We build automation for wafer fabs, and our dealers keep asking for a self-driving base with a robot arm on top that moves wafer cassettes between process tools. I'd like you to design it. Plan on 100 a year. Dealers install and service them, so a technician with hand tools has to be able to change the battery or a wheel drive on site. We have a handful of fitters and no large moulding tools; a couple of small moulds is our limit.

The cassette weighs up to 3 kg. It lifts by a top flange 56 mm wide on a 12 mm web, 300 mm above its feet. The feet measure 375 mm over the outsides and are 87 mm long. The arm must set it down on a port 900 mm high, 500 mm beyond the robot's nose, and the machine must stay planted with the arm at full stretch. One cassette rides on board, and people will put boxes there too, so allow 25 kg. Some customers will fit their own tools, so the wrist needs an ISO 9409-1-50-4-M6 face.

The aisles are tight: keep the body within 800 x 650 mm, the folded height under 1.7 m, and let it turn on the spot inside a 1 m circle. Raised floors limit it to 130 kg empty. It should do 0.9 m/s loaded, climb a 1 in 12 ramp, cross 10 mm door sills, run an 8 hour shift and charge itself at a dock. It has to see people over at least 210 degrees around its nose, stop if it touches one, and carry an emergency stop that halts wheels and arm together. It works in a cleanroom, so it must wipe down easily and shed as little as possible.

---

**What the port asks of the arm**

The flange to be lifted is 900 + 300 = 1,200 mm above the floor. The hooks hang 141 mm below the tool face, and the last wrist is 82 mm above it, so the wrist works at about 1,423 mm. An arm bolted to a 383 mm deck has its shoulder at 472 mm. It would need 951 mm straight up, more than its two links' 425 + 392 = 817 mm.

So the arm stands on a cabinet, with its shoulder at 1,030 mm. The wrist is then 393 mm above it, which leaves √(817² − 393²) = 716 mm of level reach, plus 95 mm of wrist. The nose takes 150 mm of that, leaving about 660 mm.

**Cabinet in front, cassette low behind**

A cabinet over the whole deck would carry the cassette beside the arm's foot, with the 25 kg of boxes near 950 mm. I keep the cabinet to the front third, where it also brings the arm nearer the port. The cassette rides behind it on a tray at 432 mm. Two acetal blocks locate its feet in pockets 376 mm over their outer walls and 88 mm long, with a 45 degree lead-in.

**Turning inside 1 m**

Two driven wheels and castors need no steering gear. With the axle near the tail, the nose would swing about 600 mm out, a 1.2 m circle. With the axle in the middle and four castors, the body's creases swing 372 mm, and the folded elbow about 415 mm.

**Grip when driving, stiffness when standing**

Six wheels on a rigid frame would leave the drive wheels hanging at the foot of a ramp. There they must drop 250/12/2 = 10.4 mm, so each drive slides 12 mm both ways on two hardened 12 mm rods. Two springs at 99 N each, plus the drive's own 68 N, load each wheel with 266 N. At a friction of 0.7 the pair grips with 372 N. Each wheel has a 200 W motor: 0.64 N m × 10 × 3 × 0.85 = 16 N m, or 320 N for both.

At the ramp's foot grip falls to about 300 N. The loaded robot needs 1,400/12 = 117 N, and some 30 N for rolling.

Those same springs are too strong for the stretched arm. The weight then has a moment of roughly 200 N m about the axle. Front castors 226 mm ahead would take 885 N of about 1,160 N, leaving 275 N for wheels that push with 532 N, so the tail would lift. No one spring suits both cases. A spring-applied lock therefore clamps one rod of each drive while the base stands, and 24 V frees it. It holds 500 N, and a wheel with no load under it asks 266 N.

**The arm's joints**

| | Shoulder, elbow, base | Wrists |
|---|---|---|
| Gear, rated / peak | 67 / 150 N m | 7.8 / 28 N m |
| Worst load | about 105 N m, shoulder | about 13 N m |
| Brake slips at | 144 N m | 24 N m |

The shoulder's worst load is with 3.6 kg and the tool pointing straight out: (3.6 × 1.05 + 1.6 × 0.94 + 2.6 × 0.82 + 2.3 × 0.62 + 8.4 × 0.21) × 9.81. At the port, with the elbow raised and 3 kg, it is about 60 N m, inside the rating. The wrist's figure is for a loaded tool held level.

Two joint sizes serve all six axes. Each has a frameless 48 V motor, a 101:1 strain wave gear with its own crossed roller bearing, and a hollow shaft for the wires. A sprung pin catches a toothed star on the motor shaft, and a friction clutch is to let the star slip before the gear reaches its peak. In the large joints 144 of 150 N m is too close for an assumed friction of 0.1, so the clutch must be set by measured torque to about 128 N m, midway between load and peak.

Housings and elbow are sand-cast A356 with walls of 4 to 4.5 mm, bored afterwards; 300 of each housing size don't justify dies. The links are drawn 6061 tubes, 86 x 3 and 75 x 2.5 mm, bonded and pinned. At the upper tube's thinned end 105 N m gives about 8 MPa, and three times that beside the pin holes, where 6061-T6 endures about 95 MPa. The arm's caps, 300 a year in each of two sizes, take our two small moulds.

**Holding the cassette**

Hooks under the flange carry the cassette by shape, where pads would rely on squeeze. Open, their tips are 64 mm apart and pass the 56 mm flange. Closed to 1 mm from the web, each lies 21 mm under it. A stepper and a left and right hand screw move both jaws on one miniature rail, with up to 60 N a jaw. A camera beside the gripper finds the cassette.

**Frame and skin**

The floor is 8 mm steel, which takes the castors' threads and keeps weight low. Walls, bulkhead and panels are laser-cut and folded 5052 sheet. Deck, cabinet floor and arm plate are 6061 plate. Four 30 mm profile posts carry the arm plate.

The base covers are too large for our moulds, so they are thermoformed ABS, trimmed on a router and hung on magnets. Small pieces with awkward shapes are printed in PA12.

**Seeing and touching people**

A safety scanner looks out through a slot from 187 to 227 mm high. The slot runs into both side covers and ends on ramps along the edges of a 240 degree view. Below it the bumper slides 5 mm on two long guides and trips two switches. The guides are long because a push low on the skirt would jam a short one.

**Power, wires and the hose**

The 25.6 V, 72 Ah battery holds 1,840 Wh, which allows 230 W on average over 8 hours. Two contacts under the floor charge it at 25 A. A 600 W converter feeds the arm at 48 V. The stop button opens the safety inputs of base and arm at once; 0.6 s later it drops two contactors in series.

Arm power and bus run through the hollow joints. The camera's cable runs outside in a 13 mm hose as far as the forearm, then through the wrists. The hose's spare loop lies in a flat pocket 397 x 276 x 17 mm, too shallow for it to cross itself, and away from the electrical equipment.

**Building and servicing it**

Walls, castors and controller go on the floor plate first. The drives are built on the bench and bolted on, followed by bumper, scanner, deck and battery. Then come covers, cabinet frame and equipment, the arm joint by joint, the tool, and last the panels, door and tray.

For a drive, the arm is folded first, as an open lock leaves the base on its springs. A dead robot's arm stays braked where it stopped. If it is stretched out, a prop is set under its wrist before a lock is opened, so that the springs can't lift the tail. Even with both locks open the prop takes only (532 − 275) × 0.226 / 0.69 = 84 N, as the wrist is 0.69 m ahead of the front castors. The side cover comes off, and a 6 mm pin holds the wheel 10 mm up. A lock that only 24 V opens would keep the pin out on a dead robot, so an M5 x 60 screw, turned 12 mm into the end of its coil, opens it by hand. With its 5 mm head the screw stands 53 mm out where the cover leaves 42 mm, so the cover can't close over a lock left open. Tray and ledge come off too, so that the leads can be unplugged. Four screws and three nuts then free the drive. The battery slides out to the rear, behind a cover on magnets and a door with two screws.

**Check against the brief**

The touch edges and the arm's contact detection asked for below are still missing from the model that follows, and hold up its release.

- Body 800 x 650 mm: met, 699 x 580 mm over the side lasers.
- Folded height 1.7 m: met, about 1,515 mm at the hose.
- Turning in 1 m: met, about 0.83 m.
- 130 kg empty: met on an estimate of 115 kg; to be weighed.
- 3 kg at the port, 500 mm out: met, about 660 mm. At full stretch shoulder and wrists exceed their gears' rated torque, though not the peak, so programs shouldn't dwell there.
- Planted at full stretch: to be tested. I estimate 1.67 times the tipping moment, with the locks on.
- 25 kg on board: met, 300 N in the middle bends the tray at 300 × 404 / 4 / 8,424 = 3.6 MPa, where acetal takes about 13 MPa for 1% strain in 1,000 hours.
- 0.9 m/s: met, 1.0 m/s. Braking is held to 1.2 m/s² so that the rear castors stay down, which takes 0.42 m; less is allowed down a ramp.
- 1 in 12 ramp: met, 10.4 of 12 mm travel.
- 10 mm sills: missed from rest, where the front castors ask about 560 N, more than the grip. Crossing them at speed is to be tested. When the robot is stopped against one, the driving program makes it back off and take a run: lifting all of its 1,400 N by 10 mm takes 14 J, and at 0.6 m/s it carries 143 × 0.6² / 2 = 26 J, less what the jolt takes. If the run fails or shakes the wafers, the front castors must be larger.
- 8 hours: to be tested.
- Dock charging: contacts and leads are provided; to be tested with the dock.
- 210 degree view: met, 240.
- Stop on touch: to be tested in front, where I expect 55 N at the nose and 82 N at the skirt to trip it. Its 5 mm can stop the robot only from √(2 × 1.2 × 0.005) = 0.11 m/s, so faster than that the front misses too. Missed at the sides and rear, which have no touch switches. All three need soft touch edges that stop the wheels through the base controller's safety inputs; how far they must give is to be worked out from the stopping distance, and may mean driving, turning and reversing more slowly. For the arm it isn't shown: its controller needs contact detection, with force limits still to be worked out.
- Emergency stop for wheels and arm: met by the circuit; timing to be tested.
- ISO tool face: met, four M6 on a 50 mm circle, with a 31.5 mm pilot and a hole for a 6 mm pin.
- Service with hand tools: met, with the arm folded while a drive's lock is open, or propped if a dead robot has left it stretched.
- No large moulds: met, two small ones.
- Cleanroom: smooth covers wipe down, but shedding is to be tested. The sliding hose is the weak spot: near the ends of base, shoulder and elbow travel it bends tightly and will wear sooner, so their travel must be limited to what the hose's bend radius allows. The cabinet's fan needs a filter, which isn't in the model yet.
- A brake pin may let its joint turn up to 0.9 degrees before it catches, about 16 mm at the fingers of the stretched arm. That can knock a cassette against the port, so the star needs more teeth.

design.py (build123d, millimetres) builds the pieces and their assembly, and ends with product, the parts list, where each made piece names the folder of its shop programs. Its other words: bodies: what moves as one, the first standing still; joins: how the copies of a body hold; joints: a tree, each at 0 in the pose drawn; flexible: thin and springy; stops: copies that meet at the end of a range; couples: gears, screws, belts and cables; followers: pushed along until they touch; rolls: how it runs on the floor; springs: their two ends; order: each copy with the way it comes from, and how far; show: about six seconds of the product at work; along: threaded on before the wire is fixed; carries: the load of its use; yearly: how many are made in a year; spec: the ratings, loads, sizes and flows of such a product; drives: what moves each axis; tools: tool points with their payload; harnesses: wires and cables with their ends, holds and runs, cut to length. Part 1 of 5:

FILE: design.py
"""Mobile manipulator: a differential-drive base, an equipment cabinet, and a six-axis arm with gripper and camera.

The front is -y, the wheel axle lies along x above the origin. The robot's own left side is +x.
"""
from contextlib import contextmanager
from functools import cache
from math import acos, atan2, cos, degrees, hypot, pi, radians, sin, sqrt, tan
from types import SimpleNamespace as Sizes

from build123d import *


# ---------------------------------------------------------------- threads
PITCH = {2.5: 0.45, 3: 0.5, 4: 0.7, 5: 0.8, 6: 1, 8: 1.25, 10: 1.5}
CLEAR = {2.5: 2.9, 3: 3.4, 4: 4.5, 5: 5.5, 6: 6.6, 8: 9}
WASHER = {4: (4.3, 9, 0.8), 5: (5.3, 10, 1), 6: (6.4, 12, 1.6), 12: (13, 24, 2.5)}  # ISO 7089: bore, outside, thickness
CLINCH = {5: (6.4, 8.7, 2), 6: (8.75, 11.1, 4)}  # self-clinching nuts: hole, body, height
FINE_PITCH = 0.5
SINK = 2.24  # ISO 10642 head across, in diameters
LEAD_IN = 0.5

# ---------------------------------------------------------------- base skin
SKIRT_Z, COVER_TOP, COVER_WALL = 58, 374, 3
SLOT_LOW, SLOT_HIGH = 187, 227  # the scanner looks out between these heights
# Front and rear in plan: height, y of the nose, x and y of the crease, y of the corner.
END_ROWS = [(SKIRT_Z, 338, 197, 301, 232), (120, 346, 200, 309, 247), (SLOT_LOW, 349.5, 202, 312, 254),
            (SLOT_HIGH, 348, 201, 310, 253), (300, 339, 199, 302, 243), (COVER_TOP, 325, 196, 289, 222)]
BUMPER_ROLL = [(SLOT_LOW - 9, 0), (SLOT_LOW - 4, 1.2), (SLOT_LOW, 4.5)]  # height, inset
TUCK_Y, TUCK_DRAFT = 219, 4
RECESS_DEPTH, RECESS_TOP, RECESS_HALF, RECESS_Y = 7, 94, 116, 328
SONAR_X, SONAR_PITCH, SONAR_Z, SONAR_W, SONAR_H, SONAR_Y = 73, 30, 74, 22, 19, 318
CROWN_X, CROWN_R = 250, 2400  # the side covers are cut from a sphere
DISC_Z, DISC_D, DISH_R, WELL_R, WELL_X = 207, 184, 142, 99, 236
SLOT_END, RAMP_X, RAMP_DRAFT = -136, 215, 3  # the slot ends at the foot of a ramp, which rises to the channel
SCAN_EDGE = 30  # each edge of the scanner's 240 degrees points so far to the rear
HATCH, HATCH_R = [(100, COVER_TOP + 18), (148, 326), (280, 326), (280, COVER_TOP + 18)], 6  # y, z
DISC_SCREW_R, LIGHT_BOARD_D, LIGHT_PLUG_R, LIGHT_RING = 45, 150, 28, (195, 170, 5)
POST_D, POST_X, POST_RADIUS = 30, 215, 215  # cover posts
BEAM_X, BEAM_Y, BRACKET_RISE, BRACKET_FOOT, BRACKET_T = 110, 282, 28, 19, 3
MAGNET = (20, 8, 4)

# ---------------------------------------------------------------- chassis
PLATE_T, FLOOR_Z, DECK_TOP = 8, 100, 383
FLOOR_TOP, DECK_Z = FLOOR_Z + PLATE_T, DECK_TOP - PLATE_T
WALL_X, WALL_T, WALL_FRONT, WALL_REAR, WALL_FLANGE = 120, 5, -184, 240, 28
WALL_SCREWS = [(s * 99, y) for s in (1, -1) for y in (-165, -100, 100, 222)]
BULKHEAD_Y, BULKHEAD_T, BULKHEAD_WING = -185, 3, (165, 250)
WING_ROOT, WING_TIP = 126, RAMP_X - 7
BULKHEAD_SCREWS = [(-70, -205), (70, -205)]
SHELF_Z, SHELF_T, SHELF_Y = 279, 4, (88, 238)
SHELF_SCREWS = [(120, 298), (220, 298)]  # y, z
BATTERY = (182, 424, 169)
DOOR_SCREWS = [(-75, 257), (75, 257)]
CORE, CORE_Y = (180, 140, 45), 163
CORE_SCREWS = [(s * 97, CORE_Y + t * 40) for s in (1, -1) for t in (1, -1)]
CASTORS = [(s * 145, t * 250) for t in (-1, 1) for s in (1, -1)]  # as far out as they can swivel inside the skirt
CASTOR_D, CASTOR_TRAIL = 75, 24
CASTOR_HOLES = [(s * 23, t * 28) for s in (1, -1) for t in (1, -1)]
SCANNER_Y, SCAN_Z, SCANNER = -262, 196, (102, 105, 152)
SCANNER_SCREWS = [(-235, 252), (-235, 292)]  # y, z
YOKE_SCREWS = [(-25, 290), (25, 290)]  # x, z
LOW_LASER_SCREWS = [(-18, SCANNER_Y), (18, SCANNER_Y)]
GUARD_SCREWS = [(s * 46, SCANNER_Y + t * 13) for s in (1, -1) for t in (1, -1)]
DOCK_Y, DOCK_H, CONTACT_X, CONTACT_T, CONTACT_STUD = 215, 25, 28, 4, (0, -48)
DOCK_SCREWS = [(0, DOCK_Y - 20), (0, DOCK_Y + 20)]
GUIDE_Y, GUIDE, BUMP, SWITCH_OFF, GUIDE_SCREW = -252, (76, 20, 40), 5, 26, 13
GUIDE_SLOT = (10, 8.5)  # wide, so that a hit on one corner swings the bumper about the other pin
GUIDE_TAIL = (18, 40)  # width, length: the long slot keeps the pin sliding under a push at the skirt
GUIDE_COUNTERBORE = (11, 8)  # diameter, depth
GUIDE_RELIEF = (16, 5)  # length, height: the tail's end passes over the bulkhead's flange
LINER_Z, LINER_T = FLOOR_TOP + 70, 3
LINER_POSTS = [(s * x, y) for s in (1, -1) for x, y in ((190, -228), (64, -280))]
LOW_POST_Z, HIGH_POST_Z = FLOOR_TOP + BRACKET_RISE, DECK_Z - BRACKET_RISE
DOCK_PORT = (136, 155)  # outside the wall, so that the charging leads stay out of the battery's way
FLOOR_PORTS = [(-40, -226), (40, -226), DOCK_PORT]
LIGHT_PORT, SCANNER_PORT = (135, 338), (0, 345)  # y, z and x, z

# ---------------------------------------------------------------- wheel drive
WHEEL_D, WHEEL_W, WHEEL_X = 200, 50, 198
AXLE_Z, AXLE_D, AXLE_END = WHEEL_D / 2, 20, 204
FRAME_T, FRAME_HALF, FRAME_LUG, FRAME_TAB, FRAME_Z, FRAME_TOP = 3, 112, 134, 30, 59, 288
CARRIER_X, CARRIER_T = 124, 27
CARRIER_FACE = CARRIER_X + CARRIER_T
ROD_X, ROD_Y, ROD_D, ROD_HOLE = CARRIER_X + CARRIER_T / 2, 95, 12, 12.1
EAR_TIP = ROD_Y + 15
BOUNCE = 12  # each way: the foot and the crest of a 1 in 12 ramp take 10.4, a sill 10
BUSH, BUFFER, COLLAR, AXLE_BEARING = (21, 30), (20, 5), (28, 11), (47, 20.6)  # outside, length
BUSH_SEAT, BEARING_SEAT, COLLAR_SLIT = BUSH[0] + 0.03, AXLE_BEARING[0] - 0.01, 1.5
EARS_Z = (FRAME_Z + FRAME_T + BUFFER[1] + BOUNCE, FRAME_TOP - FRAME_T - BUFFER[1] - BOUNCE - BUSH[1])  # two bushes on each rod take the wheel's overhang
MOTOR_Y, MOTOR_Z, MOTOR_FACE, MOTOR_LENGTH, MOTOR_PCD, MOTOR_STUB = 51, 322, 141, 175, 52, 21
MOTOR_GAP, MOTOR_SILL = 33, MOTOR_Z - BOUNCE - 34  # the motor passes frame and wall above this sill
BELT_X, BELT_W, BELT_PITCH, TEETH = 164, 15, 5, (20, 60)  # HTD 5M
PULLEY_FACE = BELT_X + BELT_W / 2 + 1.5
BELT_SET = 0.75  # the motor shifts so far each way to tighten the belt
FRAME_SCREWS = [(s * 123, z) for s in (1, -1) for z in (133, 152)]  # y, z
FRAME_STUDS = [(-123, 262), (-55, 208), (123, 262)]  # y, z
KEEPER_R = 26.8
KEY = (6, 40, 178)  # DIN 6885 A: width, length, x of its middle
SPRING_Z = EARS_Z[0] + BUSH[1] + WASHER[12][2]
DRIVE_SPRING = Sizes(wire=2, outer=20, coils=11, free=85, fitted=46)
ROD_LOCK, ROD_LOCK_COIL = (44, 30), (26, 40)  # its body's width and height; its coil's diameter and length
ROD_LOCK_SCREWS = [(ROD_X + s * 7, 21 - ROD_Y) for s in (1, -1)]
BUMPER_SPRING = Sizes(wire=1, outer=12, coils=6, free=30, fitted=20)
BUMPER_PIN = BUMPER_SPRING.fitted + GUIDE[1] + GUIDE_TAIL[1]

# ---------------------------------------------------------------- cabinet and ledge
CAB_TOP, ARM_PLATE_T, CAB_FLOOR_T, PANEL_T = 915, 18, 20, 2
CAB_X, CAB_NOSE, CAB_CREASE, CAB_CORNER, CAB_REAR = 232, 322, (196, 287), 224, -92
CAB_FLOOR, CAB_ROOF = DECK_TOP + CAB_FLOOR_T, CAB_TOP - ARM_PLATE_T
DOOR_R, DOOR_ARC, DOOR_FLAT, FACET_ANGLE, FACET = 566, 18.5, 16, 60, 70
WINDOW_W, WINDOW_H, WINDOW_Z = 232, 132, 694
SLIT_X, SLIT_Z, SLIT = -143, 735, (16, 66)
BEZEL_BOND = 0.5  # room for elastic polyurethane glue, on which the nylon bezel can grow along the door
LOCKS_Z, LOCK_FROM_EDGE, LOCK_GRIP = (445, 856), 32, 15.5
HINGES_Z, HINGE_AXIS = (570, 800), (-CAB_X - 2.5, -CAB_CORNER - 1.2)
SIDE_Y, STOP_Z, STOP_D, STOP_DEPTH = -158, 818, 88, 24
INSET_Z, INSET, INSET_DEPTH = 648, (88, 96), 12
WELD_STUD, EAR_D, EAR_T = (4, 10), 14, 3
STOP_STUDS, INSET_STUDS = ([(s * x, t * y) for s in (1, -1) for t in (1, -1)] for x, y in ((27, 47), (25, 57)))
LASER_Z, LASER_HOLE = 485, 86
SIDE_SCREWS, SEAM_SCREW = [(-195, 394), (-106, 394)], (-106, 710)  # y, z
POST, POST_REAR, POST_FRONT, POST_SIDE = 30, -109, -255, 150  # 30 x 30 profile, slot 8
CAB_POSTS = [(s * POST_SIDE, y) for s in (1, -1) for y in (POST_REAR, POST_FRONT)]
CAB_SCREWS = [(s * x, y) for s in (1, -1) for x, y in ((190, -112), (185, -232), (60, -296))]
ROOF_SCREWS = [(214, -195), (214, -125)]
LASER_FOOT = [(160, SIDE_Y - 18), (160, SIDE_Y + 18)]
BACK_Y, BACK_T = POST_REAR - POST / 2, 4  # equipment plate
BACK_SCREWS = [(s * POST_SIDE, z) for s in (1, -1) for z in (560, 865)]
REAR_SCREWS = [(s * POST_SIDE, z) for s in (1, -1) for z in (440, 860)]
SCREEN_SCREWS = [(s * POST_SIDE, WINDOW_Z + t * 70) for s in (1, -1) for t in (1, -1)]
RAIL_Z, RAIL_SCREWS = 520, (-122, 122)  # under the screen, in reach once the door is open
CONVERTER, CONVERTER_Z = (200, 50, 100), 675
CONTROLLER, CONTROLLER_Z = (220, 70, 120), 795
FAN_X, FAN_Z, FAN = -196, 820, (50, 20, 40)  # size, depth, screw pitch
AERIAL_AT, AERIAL_STUD = (192, 765), (12, 12)  # x, z
LEDGE_X, LEDGE_Y, LEDGE_TOP = 224, (-90, 232), 420
LEDGE_SCREWS, LEDGE_BAR, BAR_EDGE = [(y, 401) for y in (-44, 135, 198)], 20, 1.5
BAR_BOLTS, TRAY_BOLTS = (-65, 105, 215), (-20, 80)
TRAY_T, TRAY_Y, NEST_X, NEST_Y, NEST = 12, (-86, 265), 196, 192, (44, 112, 24)
NEST_POCKET, NEST_LEAD = (14, 88, 14), 2.5
RISER_D, RISER_H, RISER_RECESS, RISER_PCD = 212, 40, 14, 194
GLAND_AT, HOSE_D = (184, -196), 13
GLAND_THREAD, GLAND_BORE = 25, 18
HOSE_CLAMP_AT, HOSE_CLAMP_REACH, HOSE_CLAMP_T = (70, 849), 17, 1.5  # x and z of its screw
POCKET_X, POCKET_Z, POCKET_DEPTH = (-205, 192), (600, 876), 17  # the room for the hose's reserve, behind the front posts
POCKET_T, POCKET_LIP, POCKET_SCREW_OUT = 1.5, 20, 12
POCKET_COVER_FLANGE, POCKET_COVER_SCREW = 12, 70
POCKET_RAMP = Sizes(x=130, z=730, angle=30, length=90, top=865)  # it leads the hose back under the gland
POCKET_NOTCH = (92, 795)  # x, z: the bare cable comes in here
EYE_TURNS = {"shoulder": 26, "elbow": 8, "forearm": -15, "wrist": 0}  # each strap's eye, turned toward the caps' side

# ---------------------------------------------------------------- arm
ARM_Y = -200
MOUNT_Z = CAB_TOP + RISER_H - RISER_RECESS
SHOULDER_RISE, UPPER_ARM, FOREARM, WRIST_OFFSET, WRIST_STEP, FLANGE_DROP = 89.2, 425, 392.25, 109.15, 94.65, 82.3
SWING, LEAN, FOLD = 0, 15, 48
BAND_STRETCH, BAND_WIPE, GASKET_FREE = 1.5, 0.2, 1.5
SEAM_GAP, SEAM_TILT, GASKET_T, CAP_WALL, CAP_BORE, BOARD_T = 0.5, 16, 1, 2.5, 6.2, 1.6
RING_T, LINK_SCREWS, CAP_DISH, CAP_BOSS_ROOT = 1.5, 8, 0.5, 1.5
WAVE_H, DISC_T, DISC_PILOT, DISC_GAP, DUCT_WALL, DUCT_STEP = 1.4, 0.5, 1.5, 0.35, 1.5, 0.5
TRACK_T, HUB_H, HUB_ANGLE = 2.5, 5, 140  # output encoder's ring
LAP_SKIM, LAP_GLUE, LAP_PIN, PIN_SPREAD = 0.4, 0.05, (4, 8), 30  # the link tubes' ends are turned true
PIN_TIGHT, PIN_SLIP = LAP_PIN[0] - 0.02, LAP_PIN[0] + 0.02
POST_ANGLES = (60, 180, 300)  # board standoffs and cap screws, from the branch
SOLENOID, PIN_STROKE, SOLENOID_ANGLE, LEAD_ANGLE = (11, 12), 3.5, 235, 120
PLUG_ANGLES = {"tube": 185, "branch": 0, "motor": LEAD_ANGLE, "brake": 260}  # on the joint board
FOOT_D, FOOT_T, FOOT_PCD = 149, 8, 132
# A joint's own frame: the origin where barrel and branch cross, z toward the cap, x along the branch.
LARGE = Sizes(
    name="Large", r=60, neck=58, out=61, branch=74, seam=45, top=70, socket=100, lap=12, screw=4, link_screw=12, tube=86, tube_wall=3, rim=112, blend=6,
    wall=4.5, gear=25, gear_d=110, gear_pcd=102, gear_n=12, seat=-24, ring=23, gear_screw=30, spline_d=85, spline_pcd=77, spline_n=16, face=-57,
    pilot=63, pilot_h=3, web=9, hollow=86, flange_screw=16, wave=(-50, -40), wave_pcd=35, wave_screw=(3, 16), collar=44, bearing=(25, 37, 7), race=28.8,
    motor=70, stack=(-18, 0), coil=5, gap_d=51, rotor_bore=40, sleeve=40, deck=8, plate=4, posts=43, star=26, star_t=2, star_d=20, nut=3, pin_r=29,
    bore=16, duct=14, pin_side=180, disc=44, low_post=25, high_post=20, board_d=98, notch=9, plug_r=26, torque=(67, 150),
    clutch=Sizes(outer=40, bore=20.4, t=1, free=2.3, fitted=2.05))
SMALL = Sizes(
    name="Small", r=38, neck=36.5, out=45, branch=WRIST_STEP - 45 - SEAM_GAP, seam=35, top=56, socket=60, lap=10, screw=3, link_screw=10, tube=75, tube_wall=2.5, rim=76, blend=4,
    wall=4, gear=14, gear_d=70, gear_pcd=64, gear_n=8, seat=-19.5, ring=15, gear_screw=20, spline_d=50, spline_pcd=44, spline_n=8, face=-42,
    pilot=36, pilot_h=2, web=7, hollow=50.5, flange_screw=12, wave=(-36.5, -30.5), wave_pcd=23.5, wave_screw=(2.5, 10), collar=29, bearing=(17, 26, 5), race=19.9,
    motor=50, stack=(-14, -6), coil=4, gap_d=35, rotor_bore=26, sleeve=38, deck=1, plate=3, posts=28.5, star=17.5, star_t=1.5, star_d=15, nut=2, pin_r=21.5,
    bore=12, duct=10, pin_side=0, disc=32, low_post=22, high_post=18, board_d=65, notch=5, plug_r=17, torque=(7.8, 28),
    clutch=Sizes(outer=31.5, bore=16.3, t=0.5, free=1.2, fitted=0.85))  # 100 N: 24 N m against 13
ELBOW_OFFSET = LARGE.branch + SEAM_GAP + LARGE.out + WRIST_STEP - WRIST_OFFSET
ELBOW_MOUTH = ELBOW_OFFSET - LARGE.out - SEAM_GAP
ELBOW_BACK, ELBOW_BRANCH, ELBOW_NECK, ELBOW_BLEND, TUBE_LAP, STRAP_W = -47, 72, 43, 3, 18, 12
ELBOW_BORE = SMALL.tube - 2 * (LAP_SKIM - LAP_GLUE)
INLET_Z, INLET_ANGLE = 45, -30  # the camera's socket in the forearm, from the tube's lower end

# ---------------------------------------------------------------- tool, from the middle of the flange's face
TOOL_D, TOOL_PCD, TOOL_PILOT = 63, 50, 31.5  # ISO 9409-1-50-4-M6
TOOL_FLOOR, TOOL_BOARD_D, TOOL_BOARD_Z, TOOL_BOARD_SCREW, TOOL_SOCKET_Z = 13, 50, 13, 20.5, 20
TOOL_PLATE_T, GRIP_Y, GRIP_HALF, GRIP_W, GRIP_LOW = 8, -47, 104, 40, -56
JAW_X, JAW, STROKE, LEAD, SCREW_Z, END_T, SCREW_BUSH = 75, (24, 24), 28, 2, -36, 8, 6
SHROUD_T, JAW_NECK, JAW_SLOT = 1.5, (5, 9), 5.6  # too narrow a slot for a finger
SENSORS_X, SENSOR_Z = (47, 84), -28
FINGER_T, FINGER_W, FINGER_LOW, FINGER_BEND = 7, 11, -147, 18
HOOK, HOOK_ROOT, HOOK_TIP = 62, 6, 3  # length, and thickness at both ends
TOOL_STRAP_W, CAMERA_LEAD_D = 4.5, 5
TOOL_RAIL, CARRIAGE, STEPPER = 190, 40, 45  # lengths
TOOL_RAIL_HOLES = range(-80, 81, 20)
TOOL_RAIL_SCREWS = TOOL_RAIL_HOLES[::2]
CAMERA, CAMERA_AT, CAMERA_CORNER = (55, 84, 27), (145, -31), 8
CAMERA_FRONT, CAMERA_TAPER, LENS_D, LENS_H = 11, 4, 46, 11
CAMERA_TAIL = [(-12, 51, -2, -27, 6), (8, 51, -2, -34, 9), (44, 48, -3, -33, 11), (55, 42, -6, -30, 10), (60, 30, -11, -25, 6)]  # behind the body: y, width, top, bottom, corner

X, Y, Z = Vector(1, 0, 0), Vector(0, 1, 0), Vector(0, 0, 1)
HERE, HALF_TURN, FLIP = Location(), Rot(0, 0, 180), Rot(180, 0, 0)
CUT = Mode.SUBTRACT
ON_END = (Align.CENTER, Align.CENTER, Align.MIN)


# ================================================================ features that many pieces share
def at(point, way=Z, across=None):
    """A place at a point, with its z along way and its x along across."""
    return Plane(origin=Vector(point), z_dir=Vector(way), x_dir=across).location


def polar(r, angle, z=0):
    return Vector(r * cos(radians(angle)), r * sin(radians(angle)), z)


def circle_of(count, d, z, way=Z, start=None):
    """Places on a bolt circle; the first lies half a step from x."""
    start = 180 / count if start is None else start
    return [at(polar(d / 2, start + k * 360 / count, z), way) for k in range(count)]


def spokes(r, z):
    """Places of the radial link screws, facing outward."""
    return [at(polar(r, a, z), polar(1, a)) for a in ((k + 0.5) * 360 / LINK_SCREWS for k in range(LINK_SCREWS))]


def level(points, z, way=Z):
    return [at((x, y, z), way) for x, y in points]


def sideways(points, x, way=X):
    return [at((x, y, z), way) for y, z in points]


def facing(points, y, way=-Y):
    return [at((x, y, z), way, X) for x, z in points]


def block(xs, ys, zs, mode=Mode.ADD, r=0, along=Axis.Z):
    """A box between limits; a single number stands for plus and minus."""
    spans = [sorted(v) if isinstance(v, (tuple, list)) else (-v, v) for v in (xs, ys, zs)]
    box = Solid.make_box(*(b - a for a, b in spans), Plane(tuple(a for a, b in spans)))
    add(box.fillet(r, box.edges().filter_by(along)) if r else box, mode=mode)


def boss(places, d, height, mode=Mode.ADD):
    """Cylinders that rise from places."""
    with Locations(*places):
        Cylinder(d / 2, height, align=ON_END, mode=mode)


def drill(places, d, depth):
    """Holes that go down from places."""
    with Locations(*places):
        Cylinder(d / 2, depth, align=(Align.CENTER, Align.CENTER, Align.MAX), mode=CUT)


def countersink(places, m, depth):
    drill(places, CLEAR[m], depth)
    with Locations(*places):
        Cone(m / 2, SINK * m / 2, (SINK - 1) * m / 2, align=(Align.CENTER, Align.CENTER, Align.MAX), mode=CUT)


def outline(points, plane=Plane.XY, r=0):
    """A closed sketch through points, with rounded corners if r is given."""
    with BuildSketch(plane) as sketch:
        with BuildLine():
            Polyline(*points, close=True)
        make_face()
        if r:
            fillet(sketch.vertices(), r)
    return sketch.sketch


def section(points):
    """Half the section of a round piece, as (radius, z); a third number chamfers that corner."""
    corners = []
    for before, point, after in zip([points[-1], *points], points, [*points[1:], points[0]]):
        here = Vector(*point[:2])
        corners += [here + (Vector(*p[:2]) - here).normalized() * point[2] for p in (before, after)] if len(point) > 2 else [here]
    return outline(corners, Plane.XZ)


def strip(plane, path, t, bend=1):
    """The section of bent sheet along its middle line; bend is the inner radius, in thicknesses."""
    with BuildSketch(plane) as sketch:
        with BuildLine():
            FilletPolyline(*path, radius=(bend + 0.5) * t)
        trace(line_width=t)
    return sketch.sketch


def both_sides(points):
    """A half outline and its mirror image in x."""
    return [*points, *((-x, y) for x, y in reversed(points))]


# ================================================================ standard parts
def make_ring(bore, d, height):
    with BuildPart() as ring:
        revolve(section([(bore / 2, 0), (d / 2, 0), (d / 2, height), (bore / 2, height)]))
    return ring.part


def make_screw(kind, m, length, washer=False):
    shank = [(m / 2, -length), (0, -length)]
    with BuildPart() as screw:
        if kind == "ISO4762":
            r, top = {2.5: 4.5, 3: 5.5, 4: 7, 5: 8.5, 6: 10, 8: 13}[m] / 2, m
            revolve(section([(0, top), (r, top, 0.1 * m), (r, 0), (m / 2, 0), *shank]))
        elif kind == "ISO10642":
            top = 0
            revolve(section([(0, 0), (SINK * m / 2, 0), (m / 2, -(SINK - 1) * m / 2), *shank]))
        elif kind == "ISO4026":
            top = 0
            revolve(section([(0, 0), (m / 2, 0), (m / 2, -length, 0.12 * m), (0, -length)]))
        elif kind == "TAPPING":
            r, top = 0.95 * m, 0.83 * m
            revolve(section([(0, top), (0.66 * r, top), (r, 0.58 * top), (r, 0), (m / 2, 0), (m / 2, 0.8 * m - length), (0.1 * m, -length), (0, -length)]))
        else:
            r, top = min(0.95 * m, 5.25), 0.55 * m
            revolve(section([(0, top), (0.45 * r, top), (0.8 * r, 0.6 * top), (r, 0.15 * top), (r, 0), (m / 2, 0), *shank]))
        with BuildSketch(Plane.XY.offset(top)):
            RegularPolygon({"ISO4762": 0.4, "ISO4026": 0.25}.get(kind, 0.31) * m, 6, major_radius=False)
        extrude(amount=-0.4 * m, mode=CUT)
        if washer:
            boss([FLIP], *WASHER[m][1:])
    return screw.part


def make_hexagon(m, flats, height, stud=0, depth=None):
    """A nut, or a standoff with a stud below."""
    with BuildPart() as hexagon:
        with BuildSketch():
            RegularPolygon(flats / 2, 6, major_radius=False, rotation=30 if stud else 0)
        extrude(amount=height)
        drill([Pos(0, 0, height)], m, depth or height)
        if stud:
            boss([FLIP], m, stud)
    return hexagon.part


def make_terminal_nut():
    with BuildPart() as nut:
        add(make_hexagon(5, 8, 5))
        add(make_ring(5, 10, 1))
    return nut.part


def make_flange_nut():
    with BuildPart() as nut:
        add(make_hexagon(WELD_STUD[0], 7, 4.5))
        add(make_ring(WELD_STUD[0], 10, 1))
    return nut.part


def make_weld_stud():
    m, length = WELD_STUD
    with BuildPart() as stud:
        revolve(section([(0, 0), (m / 2 + 0.5, 0), (m / 2 + 0.5, 0.8), (m / 2, 0.8), (m / 2, length, LEAD_IN), (0, length)]))
    return stud.part


def make_pin(d, length):
    with BuildPart() as pin:
        revolve(section([(0, 0), (d / 2, 0, 0.4), (d / 2, length, 0.4), (0, length)]))
    return pin.part


def make_spring(spring):
    return make_ring(spring.outer - 2 * spring.wire, spring.outer, spring.fitted)


def make_rivet():
    with BuildPart() as rivet:
        revolve(section([(0, 1.8), (1.6, 1.3), (2.6, 0), (1.5, 0), (1.5, -4), (2.6, -4), (1.6, -5.3), (0, -5.8)]))
    return rivet.part


def make_insert():
    with BuildPart() as insert:
        revolve(section([(3, 0), (3.5, 0), (3.5, -10), (3, -10)]))
    return insert.part


def make_clinch_nut(m):
    hole, body, height = CLINCH[m]
    with BuildPart() as nut:
        revolve(section([(m / 2, -0.9), (hole / 2, -0.9), (hole / 2, 0), (body / 2, 0), (body / 2, height), (m / 2, height)]))
    return nut.part


def make_grommet(hole, panel):
    bore, lip = hole / 2 - 2, hole / 2 + 2.5
    with BuildPart() as grommet:
        revolve(section([(bore, 2, 0.8), (lip, 2, 0.8), (lip, 0), (hole / 2, 0), (hole / 2, -panel), (lip, -panel), (lip, -panel - 2, 0.8), (bore, -panel - 2, 0.8)]))
    return grommet.part


def make_slot_nut():
    """Its origin lies on the profile's face; the slot runs along y."""
    with BuildPart() as nut:
        block(6.5, 8, (-6, -2.2))
        block(3.8, 8, (-2.2, -0.6))
        drill([HERE], 5, 7)
    return nut.part


def make_tie_mount():
    """The bundle lies along x."""
    with BuildPart() as mount:
        block(6.25, 6.25, (0, 1.2), r=1)
        block(4, 3, (1.2, 4))
        block(2, 4, (1.2, 2.8), CUT)
    return mount.part


def sockets_on(unit):
    """The shrouds of a bought unit's sockets, each 5 proud of its case."""
    for plug, point, out, row in SOCKETS[unit].values():
        if plug in SHROUDS:
            with Locations(at(point, out, row)):
                Box(*SHROUDS[plug], 5, align=(Align.CENTER, Align.CENTER, Align.MAX))
        elif plug.startswith(("M8", "M12")):
            boss([at(point, -out)], int(plug.split()[0][1:]), 5)


# ================================================================ arm joint, in two sizes
def branch_mouth(j):
    return at((j.branch, 0, 0), X, Z)


def seam_plane(j, share=1, z=None):
    """The cap's seam slopes up toward the branch."""
    return Plane(Pos(0, 0, j.seam if z is None else z) * Rot(0, -SEAM_TILT * share, 0))


def band_seat(j):
    return j.neck - RING_T


def link_screw_places(j):
    return spokes(band_seat(j), -j.lap / 2)


def link_socket(j, mouth):
    """The bore that takes a spigot, the rebate for the seal, and the radial screws under it."""
    drill([mouth], j.socket, j.lap + 0.5)
    with BuildSketch(Plane(mouth)) as rebate:
        Circle(j.neck + j.blend + 1)
        Circle(band_seat(j), mode=CUT)
    extrude(rebate.sketch, -j.lap, mode=CUT)
    with Locations(mouth):
        Cone(j.socket / 2, j.socket / 2 + 2 * LEAD_IN, 2 * LEAD_IN, mode=CUT)
    countersink([mouth * p for p in link_screw_places(j)], j.screw, band_seat(j) - j.socket / 2 + 1)


def spigot_threads(j, z):
    drill(spokes(j.socket / 2, z - j.lap / 2), j.screw, (j.socket - j.hollow) / 2 + 0.5)


def post_places(j, z):
    return [Rot(0, 0, a) * Pos(j.posts, 0, z) for a in POST_ANGLES]


def gear_screw_places(j, z):
    return circle_of(j.gear_n, j.gear_pcd, z, -Z)


def housing_room(j, stock=0):
    """The cored room round the motor sleeve and through the branch, where the wires pass."""
    bulkhead = j.seat + 9
    with BuildPart() as room:
        boss([Pos(0, 0, bulkhead)], 2 * (j.r - j.wall), 2 * j.top)
        boss([at((0, 0, 0), X, Y)], j.socket - 4, j.branch + 30)
        if j.sleeve < j.r:
            boss([at((0, 0, 0), X, Y)], 2 * (j.neck - j.wall - 0.5), j.branch - j.lap - 5)
            boss([Pos(0, 0, bulkhead) * FLIP], 2 * j.r - 1, j.out, CUT)
            with Locations(*post_places(j, bulkhead)):
                Cylinder(6, j.deck + stock - bulkhead, align=ON_END, mode=CUT)
        boss([Pos(0, 0, j.deck + stock) * FLIP], 2 * j.sleeve - 1, 2 * j.out, CUT)
    return room.part


def housing_skin(j, stock=0):
    """Barrel and branch, blended; the barrel narrows to the neck of its neighbour, and the blend runs out with it."""
    branch, flare = ([at((0, 0, 0), X, Y)], 2 * j.neck, j.branch + stock), (j.r - j.neck - 0.5) / 5
    with BuildPart() as skin:
        boss([Pos(0, 0, -2 * j.out) * HALF_TURN], 2 * j.r, 4 * j.out)
        boss(*branch)
        fillet(skin.edges().filter_by(GeomType.BSPLINE), j.blend)
        cone = [(j.r + (z + j.out - 5) * flare, z) for z in (-j.out - stock, j.top + stock)]
        revolve(section([(0, cone[0][1]), *cone, (0, cone[1][1])]).rotate(Axis.Z, 180), mode=Mode.INTERSECT)
        boss(*branch)
    return skin.part


def make_housing(j):
    with BuildPart() as housing:
        add(housing_skin(j))
        split(bisect_by=seam_plane(j), keep=Keep.BOTTOM)
        add(housing_room(j), mode=CUT)
        boss([Pos(0, 0, j.seat) * FLIP], j.gear_d, j.out, CUT)  # seat of the gear unit
        drill([Pos(0, 0, j.deck)], j.motor - 2, j.out)
        drill([Pos(0, 0, j.deck)], j.motor + 0.05, j.deck - j.stack[0])  # the stator is bonded against this shoulder
        drill(gear_screw_places(j, j.seat), j.screw, 9)
        drill(post_places(j, j.deck), 3, 9)
        link_socket(j, branch_mouth(j))
    return housing.part


def cap_skin(j, wall=0):
    rise = j.top - j.seam
    rows = [(1, GASKET_T / cos(radians(SEAM_TILT)), j.r), (0.92, 0.17 * rise, j.r - 0.1),  # the rim
            (0.9, 0.2 * rise, j.r - 1), (0.52, 0.56 * rise, 0.925 * j.r), (0.16, 0.87 * rise, 0.83 * j.r), (0, rise, 0.75 * j.r)]
    wires = [Wire([Edge.make_ellipse((r - wall) / cos(radians(SEAM_TILT * share)), r - wall, seam_plane(j, share, j.seam + z - wall))]) for share, z, r in rows]
    if wall:
        return Solid.make_loft([wires[0], *wires[2:]], ruled=True)
    return Solid.make_loft(wires[:3], ruled=True).fuse(Solid.make_loft(wires[2:]))


def board_level(j):
    return j.deck + j.plate + j.low_post


def cap_level(j):
    return board_level(j) + BOARD_T + j.high_post


def cap_boss(j):
    """A screw's boss, rounded where it meets the cap's face."""
    height = j.top - CAP_WALL - cap_level(j) + 0.05
    with BuildPart() as post:
        with BuildSketch(Plane.XZ) as half:
            Polygon((0, 0), (5, 0), (5.3, height), (8, height), (8, height + 2), (0, height + 2), align=None)
            fillet(half.vertices().sort_by_distance((5.3, height))[0], CAP_BOSS_ROOT)
        revolve()
    return post.part


def cap_room(j):
    post = cap_boss(j)
    with BuildPart() as room:
        add(cap_skin(j, CAP_WALL))
        with Locations(*post_places(j, cap_level(j))):
            add(post, mode=CUT)
        boss(post_places(j, cap_level(j) - 10), 7, 10)
        boss(post_places(j, cap_level(j)), CLEAR[3], 3)
    return room.part


def cap_wells(j, mode):
    """The wells of the screws, and the shallow dish in the face."""
    with Locations((0, 0, j.top - CAP_DISH)):
        Cone(0.52 * j.r, 0.52 * j.r + 4 * CAP_DISH, 2 * CAP_DISH, align=ON_END, mode=mode)
    with Locations(*post_places(j, cap_level(j) + 3)):
        Cone(CAP_BORE / 2, CAP_BORE / 2 + 0.3, 15, align=ON_END, mode=mode)


def make_cap(j):
    with BuildPart() as cap:
        add(cap_skin(j))
        add(cap_room(j), mode=CUT)
        cap_wells(j, CUT)
    return cap.part


def make_cap_gasket(j):
    """Closed-cell foam, drawn free; the cap squeezes it by a third."""
    with BuildPart() as gasket:
        with BuildSketch():
            for r, mode in ((j.r - 0.4, Mode.ADD), (j.r - j.wall + 0.4, CUT)):
                Ellipse(r / cos(radians(SEAM_TILT)), r, mode=mode)
        extrude(amount=GASKET_FREE)
    return gasket.part


def make_slide_ring(j):
    """A split ring that springs over the link screws."""
    with BuildPart() as ring:
        add(make_ring(2 * band_seat(j), 2 * j.neck, j.lap / 2))
        block((0, j.r), 0.5, (0, j.lap), CUT)
    return ring.part


def make_seal_band(j):
    """It is stretched over the link screws, and wipes on the next housing; drawn unstretched"""
    return make_ring(2 * band_seat(j) - BAND_STRETCH, 2 * j.neck, j.lap / 2 + SEAM_GAP + BAND_WIPE)


def make_flexspline(j):
    """The gear unit's fixed part: the hat flexspline and the crossed roller bearing's outer ring."""
    cup = j.pilot / 2 - 0.3
    with BuildPart() as fixed:
        revolve(section([(j.gear_d / 2 - 0.01, j.seat, LEAD_IN), (j.gear_d / 2 - 0.01, j.seat - j.ring, LEAD_IN), (j.spline_d / 2 + 0.1, j.seat - j.ring), (j.spline_d / 2 + 0.1, j.seat - 2),
                         (cup, j.seat - 2), (cup, j.wave[0]), (cup - 0.7, j.wave[0]), (cup - 0.7, j.seat)]))
        drill(gear_screw_places(j, j.seat - j.ring), CLEAR[j.screw], j.ring)
    return fixed.part


def spline_screw_places(j, z):
    return circle_of(j.spline_n, j.spline_pcd, z, -Z, start=0)


def make_circular_spline(j):
    """The gear unit's output: the rigid ring and the bearing's inner ring."""
    with BuildPart() as output:
        revolve(section([(j.pilot / 2, j.face, 0.3), (j.spline_d / 2, j.face, 0.3), (j.spline_d / 2, j.seat - 2.2), (j.pilot / 2, j.seat - 2.2)]))
        drill(spline_screw_places(j, j.face), j.screw, 9)
    return output.part


def wave_screw_places(j, z):
    return circle_of(4, j.wave_pcd, z, -Z)


def make_wave_generator(j):
    r, (low, high) = j.pilot / 2 - 1.1, j.wave
    with BuildPart() as cam:
        revolve(section([(j.bearing[0] / 2 + 1, low), (r, low, LEAD_IN), (r, high, LEAD_IN), (j.bearing[0] / 2 + 1, high, LEAD_IN)]))
        drill(wave_screw_places(j, low), CLEAR[j.wave_screw[0]], high - low)
    return cam.part


def make_stator(j):
    (low, high), outer, inner = j.stack, j.motor / 2 - 2, j.gap_d / 2 + 1.3
    with BuildPart() as stator:
        revolve(section([(j.gap_d / 2, low), (inner, low), (inner, low - j.coil, 1), (outer, low - j.coil, 1), (outer, low), (j.motor / 2, low), (j.motor / 2, high),
                         (outer, high), (outer, high + j.coil, 1), (inner, high + j.coil, 1), (inner, high), (j.gap_d / 2, high)]))
        with Locations((0, 0, low - j.coil), (0, 0, high + j.coil)), PolarLocations((outer + inner) / 2, 18, start_angle=10):
            Box(outer - inner + 2, 1, j.coil, mode=CUT)  # between the coils
    return stator.part


def make_rotor(j):
    (low, high), r = j.stack, j.gap_d / 2 - 0.6
    with BuildPart() as rotor:
        revolve(section([(j.rotor_bore / 2, low - 2, LEAD_IN), (r, low - 2), (r, high + 2), (j.rotor_bore / 2, high + 2)]))
        with PolarLocations(r, 20):
            Box(3, 0.5, 2 * j.out, mode=CUT)  # between the magnets
    return rotor.part


def make_rotor_bearing(j, outer):
    """One ring."""
    bore, d, width = j.bearing
    pitch = (bore + d) / 4
    ball = pitch - j.race / 2 + 0.3
    with BuildPart() as ring:
        add(make_ring(j.race + 0.1, d, width) if outer else make_ring(bore, j.race, width))
        with Locations((0, 0, width / 2)):
            Torus(pitch, ball if outer else ball + 0.05, mode=Mode.ADD if outer else CUT)
    return ring.part


def front_bearing_level(j):
    return j.face + j.pilot_h - j.bearing[2]


def nut_level(j):
    return j.star + j.star_t + j.clutch.fitted


def disc_level(j):
    return nut_level(j) + j.nut + DISC_GAP


def make_motor_shaft(j):
    """Its tail has a fine thread for the clutch nut, and a pilot with a shoulder for the encoder's disc."""
    journal, start, end = j.bearing[0] / 2 + 0.005, front_bearing_level(j), disc_level(j) + DISC_PILOT
    shoulder, seat, stub = j.bearing[0] / 2 + 0.99, j.rotor_bore / 2 - 0.02, j.star_d / 2
    with BuildPart() as shaft:
        revolve(section([(j.bore / 2, start), (journal, start, LEAD_IN), (journal, start + j.bearing[2]), (shoulder, start + j.bearing[2]), (shoulder, j.wave[1]),
                         (j.collar / 2, j.wave[1], 0.3), (j.collar / 2, j.stack[0] - 2), (seat, j.stack[0] - 2), (seat, j.stack[1] + 2, LEAD_IN), (shoulder, j.stack[1] + 2),
                         (shoulder, j.deck - 2), (journal, j.deck - 2), (journal, j.star, 0.3), (stub, j.star), (stub, disc_level(j)), (stub - 0.51, disc_level(j)),
                         (stub - 0.51, end, 0.3), (j.bore / 2, end)]))
        drill(wave_screw_places(j, j.wave[1]), j.wave_screw[0], 3 * j.wave_screw[0])
    return shaft.part


def make_output_flange(j):
    """Its pilot centres in the gear unit, and its spigot in the next link. The rotor's front bearing floats in it, on a wave washer."""
    mouth, nose, back, spigot = -j.out - SEAM_GAP, j.face + j.pilot_h, j.face - j.web, j.socket / 2 - 0.05
    seat, floor, rim, bore = j.bearing[1] / 2 + 0.01, front_bearing_level(j) - WAVE_H, j.socket / 2 + 3, j.duct / 2 - DUCT_STEP
    with BuildPart() as flange:
        revolve(section([(bore, back), (j.hollow / 2, back), (j.hollow / 2, mouth - j.lap), (spigot, mouth - j.lap, LEAD_IN), (spigot, mouth), (rim, mouth), (rim, j.face, LEAD_IN),
                         (j.pilot / 2 - 0.02, j.face), (j.pilot / 2 - 0.02, nose, LEAD_IN), (seat, nose, 0.3), (seat, floor), (bore, floor)]))
        drill(spline_screw_places(j, back), CLEAR[j.screw], j.web)
        spigot_threads(j, mouth)
    return flange.part


def ring_level(j):
    return board_level(j) + BOARD_T + 2.5


def duct_top(j):
    return ring_level(j) + TRACK_T + HUB_H


def make_cable_tube(j):
    """It shields the wires from the motor shaft, and carries the output's angle back to the board, in whose bush it runs.

    One shoulder stops it in the flange, the other sets the ring's reading gap.
    """
    back, seat, end, r = j.face - j.web, front_bearing_level(j) - WAVE_H, duct_top(j), j.duct / 2
    bore, pilot = r - DUCT_WALL, r - DUCT_STEP - 0.02
    with BuildPart() as tube:
        revolve(section([(bore, back), (pilot, back, 0.3), (pilot, seat), (r, seat), (r, ring_level(j)), (pilot, ring_level(j)), (pilot, end, 0.3), (bore, end)]))
    return tube.part


def make_wave_washer(j):
    """Three waves, at its working height."""
    outer, t = j.bearing[1] / 2 - 0.2, 0.3
    rise = (WAVE_H - t) / 2
    edges = [Edge.make_spline([polar(r, a, rise + rise * cos(radians(3 * a))) for a in range(0, 360, 10)], periodic=True) for r in (outer - 2.1, outer)]
    with BuildPart() as washer:
        extrude(Face.make_surface_from_curves(*edges), t, dir=Z)
    return washer.part


def make_tube_bush(j):
    bore, r = j.duct / 2 + 0.03, j.duct / 2 + 1
    with BuildPart() as bush:
        revolve(section([(bore, -1, 0.3), (r + 3, -1), (r + 3, 0), (r, 0), (r, 3, 0.3), (bore, 3)]))
    return bush.part


def make_wire_bush(j):
    """The wires bend over its rounded mouth, not over the tube's end."""
    r = j.duct / 2 - DUCT_WALL - 0.03
    with BuildPart() as bush:
        revolve(section([(r - 0.5, 2), (r + 2, 2), (r + 2, 0), (r, 0), (r, -5), (r - 0.5, -5)]))
        fillet(bush.faces().sort_by(Axis.Z)[-1].edges(), 1.1)
    return bush.part


def hub_screw(j):
    return at(polar(j.duct / 2 - DUCT_STEP + 3.98, HUB_ANGLE, TRACK_T + HUB_H / 2), polar(1, HUB_ANGLE))


def make_encoder_ring(j):
    """It tells which of its 101 turns the motor is in; the motor's disc gives the fine angle. One set screw frees it, and the board under it."""
    bore, r = j.duct / 2 - DUCT_STEP, j.duct / 2 + 7
    with BuildPart() as ring:
        revolve(section([(bore, 0), (r, 0), (r, TRACK_T), (bore + 4, TRACK_T), (bore + 4, TRACK_T + HUB_H), (bore, TRACK_T + HUB_H)]))
        drill([hub_screw(j)], 3, 5)
    return ring.part


def lead_radius(j):
    return (j.motor + j.gap_d) / 4 - 0.35


def make_end_plate(j):
    """It slides over the rear bearing, which is bonded in it and locates the rotor."""
    seat, low, top, pilot = j.bearing[1] / 2 + 0.015, j.deck - 2, j.deck + j.plate, j.motor / 2
    floor = low + j.bearing[2]
    with BuildPart() as plate:
        revolve(section([(seat, low, 0.3), (pilot, low, LEAD_IN), (pilot, j.deck), (j.posts + 4, j.deck), (j.posts + 4, top, 0.3), (seat + 2.5, top),
                         (seat + 2.5, floor + 1.5, 0.3), (seat - 1.5, floor + 1.5), (seat - 1.5, floor), (seat, floor)]))
        drill(post_places(j, top), CLEAR[3], j.plate)
        drill([Pos(polar(j.pin_r, SOLENOID_ANGLE, top))], 3, j.plate + 2)
        drill([lead_hole(j)], 2 * j.screw, j.plate + 2)
    return plate.part


def make_brake_star(j):
    """Its faces carry molybdenum disulphide paste, which keeps their friction at 0.1."""
    with BuildPart() as star:
        with BuildSketch() as blank:
            Circle(j.pin_r - 4)
            with PolarLocations(j.pin_r - 2.5, 4, start_angle=10):
                RectangleRounded(9, 5, 1)
            Circle(j.star_d / 2 + 0.1, mode=CUT)
        extrude(amount=j.star_t)
    return star.part


def make_brake_solenoid():
    d, height = SOLENOID
    with BuildPart() as solenoid:
        revolve(section([(0, -4.5), (1.5, -4.5), (1.5, 0), (d / 2, 0), (d / 2, height, 0.5), (2.05, height), (2.05, 2), (0, 2)]))
    return solenoid.part


def make_clutch_spring(j):
    """As the nut presses it."""
    inner, outer, t, h = j.clutch.bore / 2, j.clutch.outer / 2, j.clutch.t, j.clutch.fitted
    with BuildPart() as spring:
        revolve(section([(inner, h - t), (outer - 0.5, 0), (outer, 0), (outer, t), (inner + 0.5, h), (inner, h)]))
    return spring.part


def make_clutch_nut(j):
    """A hook spanner sets it to the slip torque, and thread lock keeps it there."""
    with BuildPart() as nut:
        with BuildSketch():
            Circle(j.disc / 2)
            with PolarLocations(j.disc / 2, 4):
                Rectangle(4, 4, mode=CUT)
        extrude(amount=j.nut)
        Hole(j.star_d / 2)
    return nut.part


def make_encoder_disc(j):
    return make_ring(j.star_d - 1, j.disc, DISC_T)


def lead_hole(j):
    return Pos(polar(lead_radius(j), LEAD_ANGLE, j.deck + j.plate))


def make_lead_bush(j):
    r = j.screw
    with BuildPart() as bush:
        revolve(section([(r - 0.5, 0.8, 0.3), (r + 1, 0.8), (r + 1, 0), (r - 0.03, 0), (r - 0.03, -j.plate - 2), (r - 0.5, -j.plate - 2)]))
    return bush.part


def make_reader(height):
    with BuildPart() as chip:
        block(2, 2.5, (0, height))
    return chip.part

def make_joint_board(j):
    with BuildPart() as board:
        with BuildSketch():
            Circle(j.board_d / 2)
            Circle(j.duct / 2 + 1.05, mode=CUT)
            with Locations(*(polar(j.board_d / 2, PLUG_ANGLES[leads]) for leads in ("branch", "motor", "brake"))):
                Circle(j.notch, mode=CUT)
        extrude(amount=BOARD_T)
        drill(post_places(j, BOARD_T), 3.2, BOARD_T)
    return board.part


# ================================================================ arm links
FOOT_H = SHOULDER_RISE - LARGE.out - SEAM_GAP


def foot_dowels(z):
    return circle_of(2, FOOT_PCD, z)


def make_foot():
    with BuildPart() as foot:
        revolve(section([(46, 0), (FOOT_D / 2, 0, LEAD_IN), (FOOT_D / 2, FOOT_T, 1), (LARGE.neck, FOOT_T), (LARGE.neck, FOOT_H), (46, FOOT_H)]))
        link_socket(LARGE, Pos(0, 0, FOOT_H))
        drill(circle_of(4, FOOT_PCD, FOOT_T), 8.5, FOOT_T)
        drill(foot_dowels(FOOT_T), 8.1, FOOT_T)
    return foot.part


def tube_seat(j):
    """How far the tube's end lies from the mouth of the branch."""
    return STRAP_W + 1 + (j.rim - j.tube) / 6


def lap_pins(j, z, r=None):
    """Two pins clock each bonded lap and back it up."""
    return [at(polar(r or j.tube / 2, a, z), polar(1, a)) for a in (j.pin_side - PIN_SPREAD, j.pin_side + PIN_SPREAD)]


def make_tube_flange(j):
    spigot, plug, seat = j.socket / 2 - 0.05, j.tube / 2 - j.tube_wall + LAP_SKIM - LAP_GLUE, tube_seat(j)
    with BuildPart() as flange:
        revolve(section([(j.hollow / 2, -j.lap), (spigot, -j.lap, LEAD_IN), (spigot, 0), (j.rim / 2, 0), (j.rim / 2, STRAP_W + 1), (j.tube / 2, seat), (plug, seat),
                         (plug, seat + TUBE_LAP, 1), (plug - 3, seat + TUBE_LAP), (plug - 3, 8), (j.hollow / 2, 8)]))
        spigot_threads(j, 0)
        drill(lap_pins(j, seat + TUBE_LAP / 2), PIN_TIGHT, LAP_PIN[1])
    return flange.part


UPPER_TUBE = UPPER_ARM - 2 * (LARGE.branch + tube_seat(LARGE))
FORE_TUBE = FOREARM - SMALL.branch - tube_seat(SMALL) - ELBOW_BRANCH + TUBE_LAP


def camera_inlet():
    return at(polar(SMALL.tube / 2, INLET_ANGLE, INLET_Z), polar(1, INLET_ANGLE), Z)


def make_link_tube(j, length):
    """Both ends go over a flange, but for the forearm's upper one, which goes into the elbow."""
    r, bore, lap = j.tube / 2, j.tube / 2 - j.tube_wall, TUBE_LAP + 0.5
    bored = [(bore, lap + 1), (bore + LAP_SKIM, lap), (bore + LAP_SKIM, 0, 0.3), (r, 0)]
    turned = [(bore, 0), (r - LAP_SKIM, 0, LEAD_IN), (r - LAP_SKIM, lap), (r, lap + 1)]
    with BuildPart() as tube:
        revolve(section([*bored, *((p[0], length - p[1], *p[2:]) for p in reversed(bored if j is LARGE else turned))]).rotate(Axis.Z, 90))
        drill(lap_pins(j, TUBE_LAP / 2) + lap_pins(j, length - TUBE_LAP / 2), PIN_SLIP, LAP_PIN[1])
        if j is SMALL:
            drill([camera_inlet()], 8, 2 * j.tube_wall)
    return tube.part


def elbow_pins():
    return [at((ELBOW_BRANCH, 0, 0), X, -Z) * p for p in lap_pins(SMALL, -TUBE_LAP / 2, ELBOW_NECK)]


def elbow_body(wall=0, stock=0):
    """A cone with a rounded back, and the branch that takes the forearm's tube."""
    neck, back, knee = LARGE.neck - wall, ELBOW_BACK + wall, ELBOW_MOUTH - LARGE.lap - 3 - wall
    mouth = [(LARGE.socket / 2 - 2, knee + 4), (LARGE.socket / 2 - 2, ELBOW_MOUTH + stock)] if wall else [(neck, ELBOW_MOUTH + stock)]
    with BuildPart() as body:
        with BuildSketch(Plane.XZ.rotated((0, 0, 180))) as half:
            Polygon((0, back - 3), (46 - wall, back), (neck, knee), *mouth, (0, ELBOW_MOUTH + stock), align=None)
            fillet(half.vertices().sort_by(Axis.Y)[1], 14 - wall)
        revolve()
        boss([at((0, 0, 0), X, Y)], SMALL.tube - 4 if wall else 2 * ELBOW_NECK, ELBOW_BRANCH + stock)
        if not wall:
            fillet(body.edges().filter_by(GeomType.BSPLINE), ELBOW_BLEND)
    return body.part


def make_elbow():
    with BuildPart() as elbow:
        add(elbow_body())
        add(elbow_body(LARGE.wall, 1), mode=CUT)
        link_socket(LARGE, Pos(0, 0, ELBOW_MOUTH))
        drill([at((ELBOW_BRANCH, 0, 0), X)], ELBOW_BORE, TUBE_LAP)
        drill(elbow_pins(), PIN_TIGHT, LAP_PIN[1])
    return elbow.part


TOOL_MOUTH = FLANGE_DROP - SMALL.out - SEAM_GAP


def tool_board_screws(z):
    return circle_of(2, 2 * TOOL_BOARD_SCREW, z, start=0)


def tool_sockets():
    """The gripper's, and the camera's."""
    return [at(polar(37.5, a, TOOL_SOCKET_Z), polar(1, a), polar(1, a + 90)) for a in (270, 180)]


def make_tool_flange():
    """ISO 9409-1-50-4-M6 on its face."""
    shoulder = TOOL_MOUTH - SMALL.lap
    with BuildPart() as flange:
        revolve(section([(0, 6), (TOOL_PILOT / 2, 6), (TOOL_PILOT / 2, 0, LEAD_IN), (TOOL_D / 2, 0, LEAD_IN), (TOOL_D / 2, 6.5), (37.5, 6.5, 2), (37.5, shoulder),
                         (SMALL.neck, shoulder), (SMALL.neck, TOOL_MOUTH), (28, TOOL_MOUTH), (28, TOOL_FLOOR), (17, TOOL_FLOOR), (17, TOOL_FLOOR - 3), (0, TOOL_FLOOR - 3)]))
        link_socket(SMALL, Pos(0, 0, TOOL_MOUTH))
        drill(circle_of(4, TOOL_PCD, 0, -Z), 6, 11.5)
        drill([at((0, TOOL_PCD / 2, 0), -Z)], 6.02, 7)
        drill(tool_board_screws(TOOL_FLOOR), 3, 7)
        drill(tool_sockets(), 8, 11)
    return flange.part


def make_tool_board():
    with BuildPart() as board:
        boss([HERE], TOOL_BOARD_D, BOARD_T)
        drill(tool_board_screws(BOARD_T), 3.2, BOARD_T)
    return board.part


def make_tool_socket():
    """M8, IEC 61076-2-104."""
    with BuildPart() as socket:
        revolve(section([(0, -8), (4, -8), (4, 0), (5.5, 0), (5.5, 2.5), (4, 2.5), (4, 7), (0, 7)]))
    return socket.part


def strap_reach(d):
    return d / 2 + 3 + HOSE_D / 2


def make_strap(d):
    """A strap round a link, with the hose's eye toward +x and a buckle beside it."""
    with BuildPart() as strap:
        with BuildSketch():
            Circle(d / 2 + 2.5)
            with Locations((strap_reach(d), 0)):
                Circle(HOSE_D / 2 + 2.5)
            with PolarLocations(d / 2 + 3, 1, start_angle=-35):
                RectangleRounded(5, 14, 1.5)
            Circle(d / 2, mode=CUT)
            with Locations((strap_reach(d), 0)):
                Circle(HOSE_D / 2, mode=CUT)
        extrude(amount=STRAP_W)
    return strap.part


def tool_strap_eye():
    return at((SMALL.neck + 3 + CAMERA_LEAD_D / 2, 0, TOOL_STRAP_W / 2), Y)


def make_tool_strap():
    """The camera's lead lies along it, through a loop."""
    mouth = tool_strap_eye() * Pos(0, 0, -4)
    with BuildPart() as strap:
        add(make_ring(2 * SMALL.neck, 2 * SMALL.neck + 5, TOOL_STRAP_W))
        boss([mouth], CAMERA_LEAD_D + 3, 8)
        boss([mouth], CAMERA_LEAD_D, 8, CUT)
    return strap.part


# ================================================================ tool
END_SCREWS = [(s * (GRIP_HALF - END_T / 2), GRIP_Y + t * 13) for s in (1, -1) for t in (1, -1)]
CAMERA_SCREWS = [(CAMERA_AT[0] + s * 18, CAMERA_AT[1] + t * 25) for s in (1, -1) for t in (1, -1)]
CARRIAGE_LOW = -TOOL_PLATE_T - 10
CARRIAGE_SCREWS = [(8, 7.5), (-8, -7.5), (8, -7.5), (-8, 7.5)]  # miniature rail 9, long carriage
STEPPER_SCREWS = [(s * 11.5, SCREW_Z + t * 11.5) for s in (1, -1) for t in (1, -1)]  # NEMA 11
FINGER_SCREWS = [(0, GRIP_LOW - 8), (0, GRIP_LOW - 18)]
SHROUD_SCREW_Z, SHROUD_FACE = GRIP_LOW + 14, GRIP_W / 2 + SHROUD_T


def make_tool_plate():
    end = CAMERA_AT[0] + CAMERA[0] / 2 - 2
    edge = [(-GRIP_HALF, GRIP_Y - GRIP_W / 2), (end, GRIP_Y - GRIP_W / 2), (end, 3), (60, 3), (24, 34), (-24, 34), (-60, GRIP_Y + GRIP_W / 2), (-GRIP_HALF, GRIP_Y + GRIP_W / 2)]
    with BuildPart() as plate:
        extrude(outline(edge, r=3), TOOL_PLATE_T, dir=-Z)
        boss([HERE], TOOL_PILOT - 0.04, 3)
        countersink(circle_of(4, TOOL_PCD, -TOOL_PLATE_T, -Z), 6, TOOL_PLATE_T)
        drill([Pos(0, TOOL_PCD / 2)], 5.98, TOOL_PLATE_T)
        countersink(level(END_SCREWS + CAMERA_SCREWS, 0), 3, TOOL_PLATE_T)
        drill(level([(x, GRIP_Y) for x in TOOL_RAIL_SCREWS], 0), 3, TOOL_PLATE_T)
    return plate.part


def make_gripper_end(motor):
    """One end carries the motor, the other the screw's bush."""
    with BuildPart() as end:
        block(END_T / 2, GRIP_W / 2, (GRIP_LOW + 3, -TOOL_PLATE_T))
        if motor:
            drill(sideways([(0, SCREW_Z)], END_T / 2), 22.1, END_T)
            drill(sideways(STEPPER_SCREWS, END_T / 2), CLEAR[2.5], END_T)
        else:
            drill(sideways([(0, SCREW_Z)], -END_T / 2, -X), 7.98, SCREW_BUSH + 0.5)  # blind, so that the screw's end is covered
        drill(level([(0, 13), (0, -13)], -TOOL_PLATE_T), 3, 11)
        drill([at((0, s * GRIP_W / 2, SHROUD_SCREW_Z), s * Y) for s in (1, -1)], 3, 7)
    return end.part


def sensor_places():
    return facing([(x, SENSOR_Z) for x in SENSORS_X], -SHROUD_FACE)


def make_gripper_shroud(sensors):
    """Front and rear half close round the jaws' necks."""
    half = SHROUD_FACE - SHROUD_T / 2
    with BuildPart() as shroud:
        extrude(strip(Plane.YZ, [(-half, -TOOL_PLATE_T - 1), (-half, GRIP_LOW), (-0.2, GRIP_LOW)], SHROUD_T), GRIP_HALF, both=True)
        for s in (1, -1):
            block((s * (JAW_X - STROKE - JAW[0] / 2), s * (JAW_X + 20)), JAW_SLOT / 2, (GRIP_LOW - 1, GRIP_LOW + 1), CUT)
        drill(facing([(s * (GRIP_HALF - END_T / 2), SHROUD_SCREW_Z) for s in (1, -1)], -SHROUD_FACE), CLEAR[3], SHROUD_T)
        if sensors:
            drill(sensor_places(), 5.2, SHROUD_T)
    return shroud.part


def make_jaw_sensor():
    """Its threaded nose looks through the shroud at the jaw, open or closed."""
    with BuildPart() as sensor:
        block(6, (-17, 7), (0, 10), r=4)
        chamfer(sensor.faces().sort_by(Axis.Z)[-1].edges(), 2)
        boss([FLIP], 5, 9)
    return sensor.part


def make_gripper_rail():
    with BuildPart() as rail:
        block(TOOL_RAIL / 2, 4.5, (-TOOL_PLATE_T - 6.5, -TOOL_PLATE_T))
        holes = level([(x, 0) for x in TOOL_RAIL_HOLES], -TOOL_PLATE_T - 6.5, -Z)
        drill(holes, 6, 3.5)
        drill(holes, 3.5, 6.5)
        for s in (1, -1):
            block(TOOL_RAIL / 2, (s * 3.7, s * 5), (-TOOL_PLATE_T - 5, -TOOL_PLATE_T - 3.5), CUT)
    return rail.part


def make_gripper_carriage():
    with BuildPart() as carriage:
        block(CARRIAGE / 2, 10, (CARRIAGE_LOW, -TOOL_PLATE_T - 2))
        block(CARRIAGE, 4.55, (-TOOL_PLATE_T - 6.55, 0), CUT)
        for s in (1, -1):
            block(CARRIAGE / 2, (s * 3.8, s * 5), (-TOOL_PLATE_T - 4.95, -TOOL_PLATE_T - 3.55))
        drill(level(CARRIAGE_SCREWS, CARRIAGE_LOW, -Z), 3, 4.5)
    return carriage.part
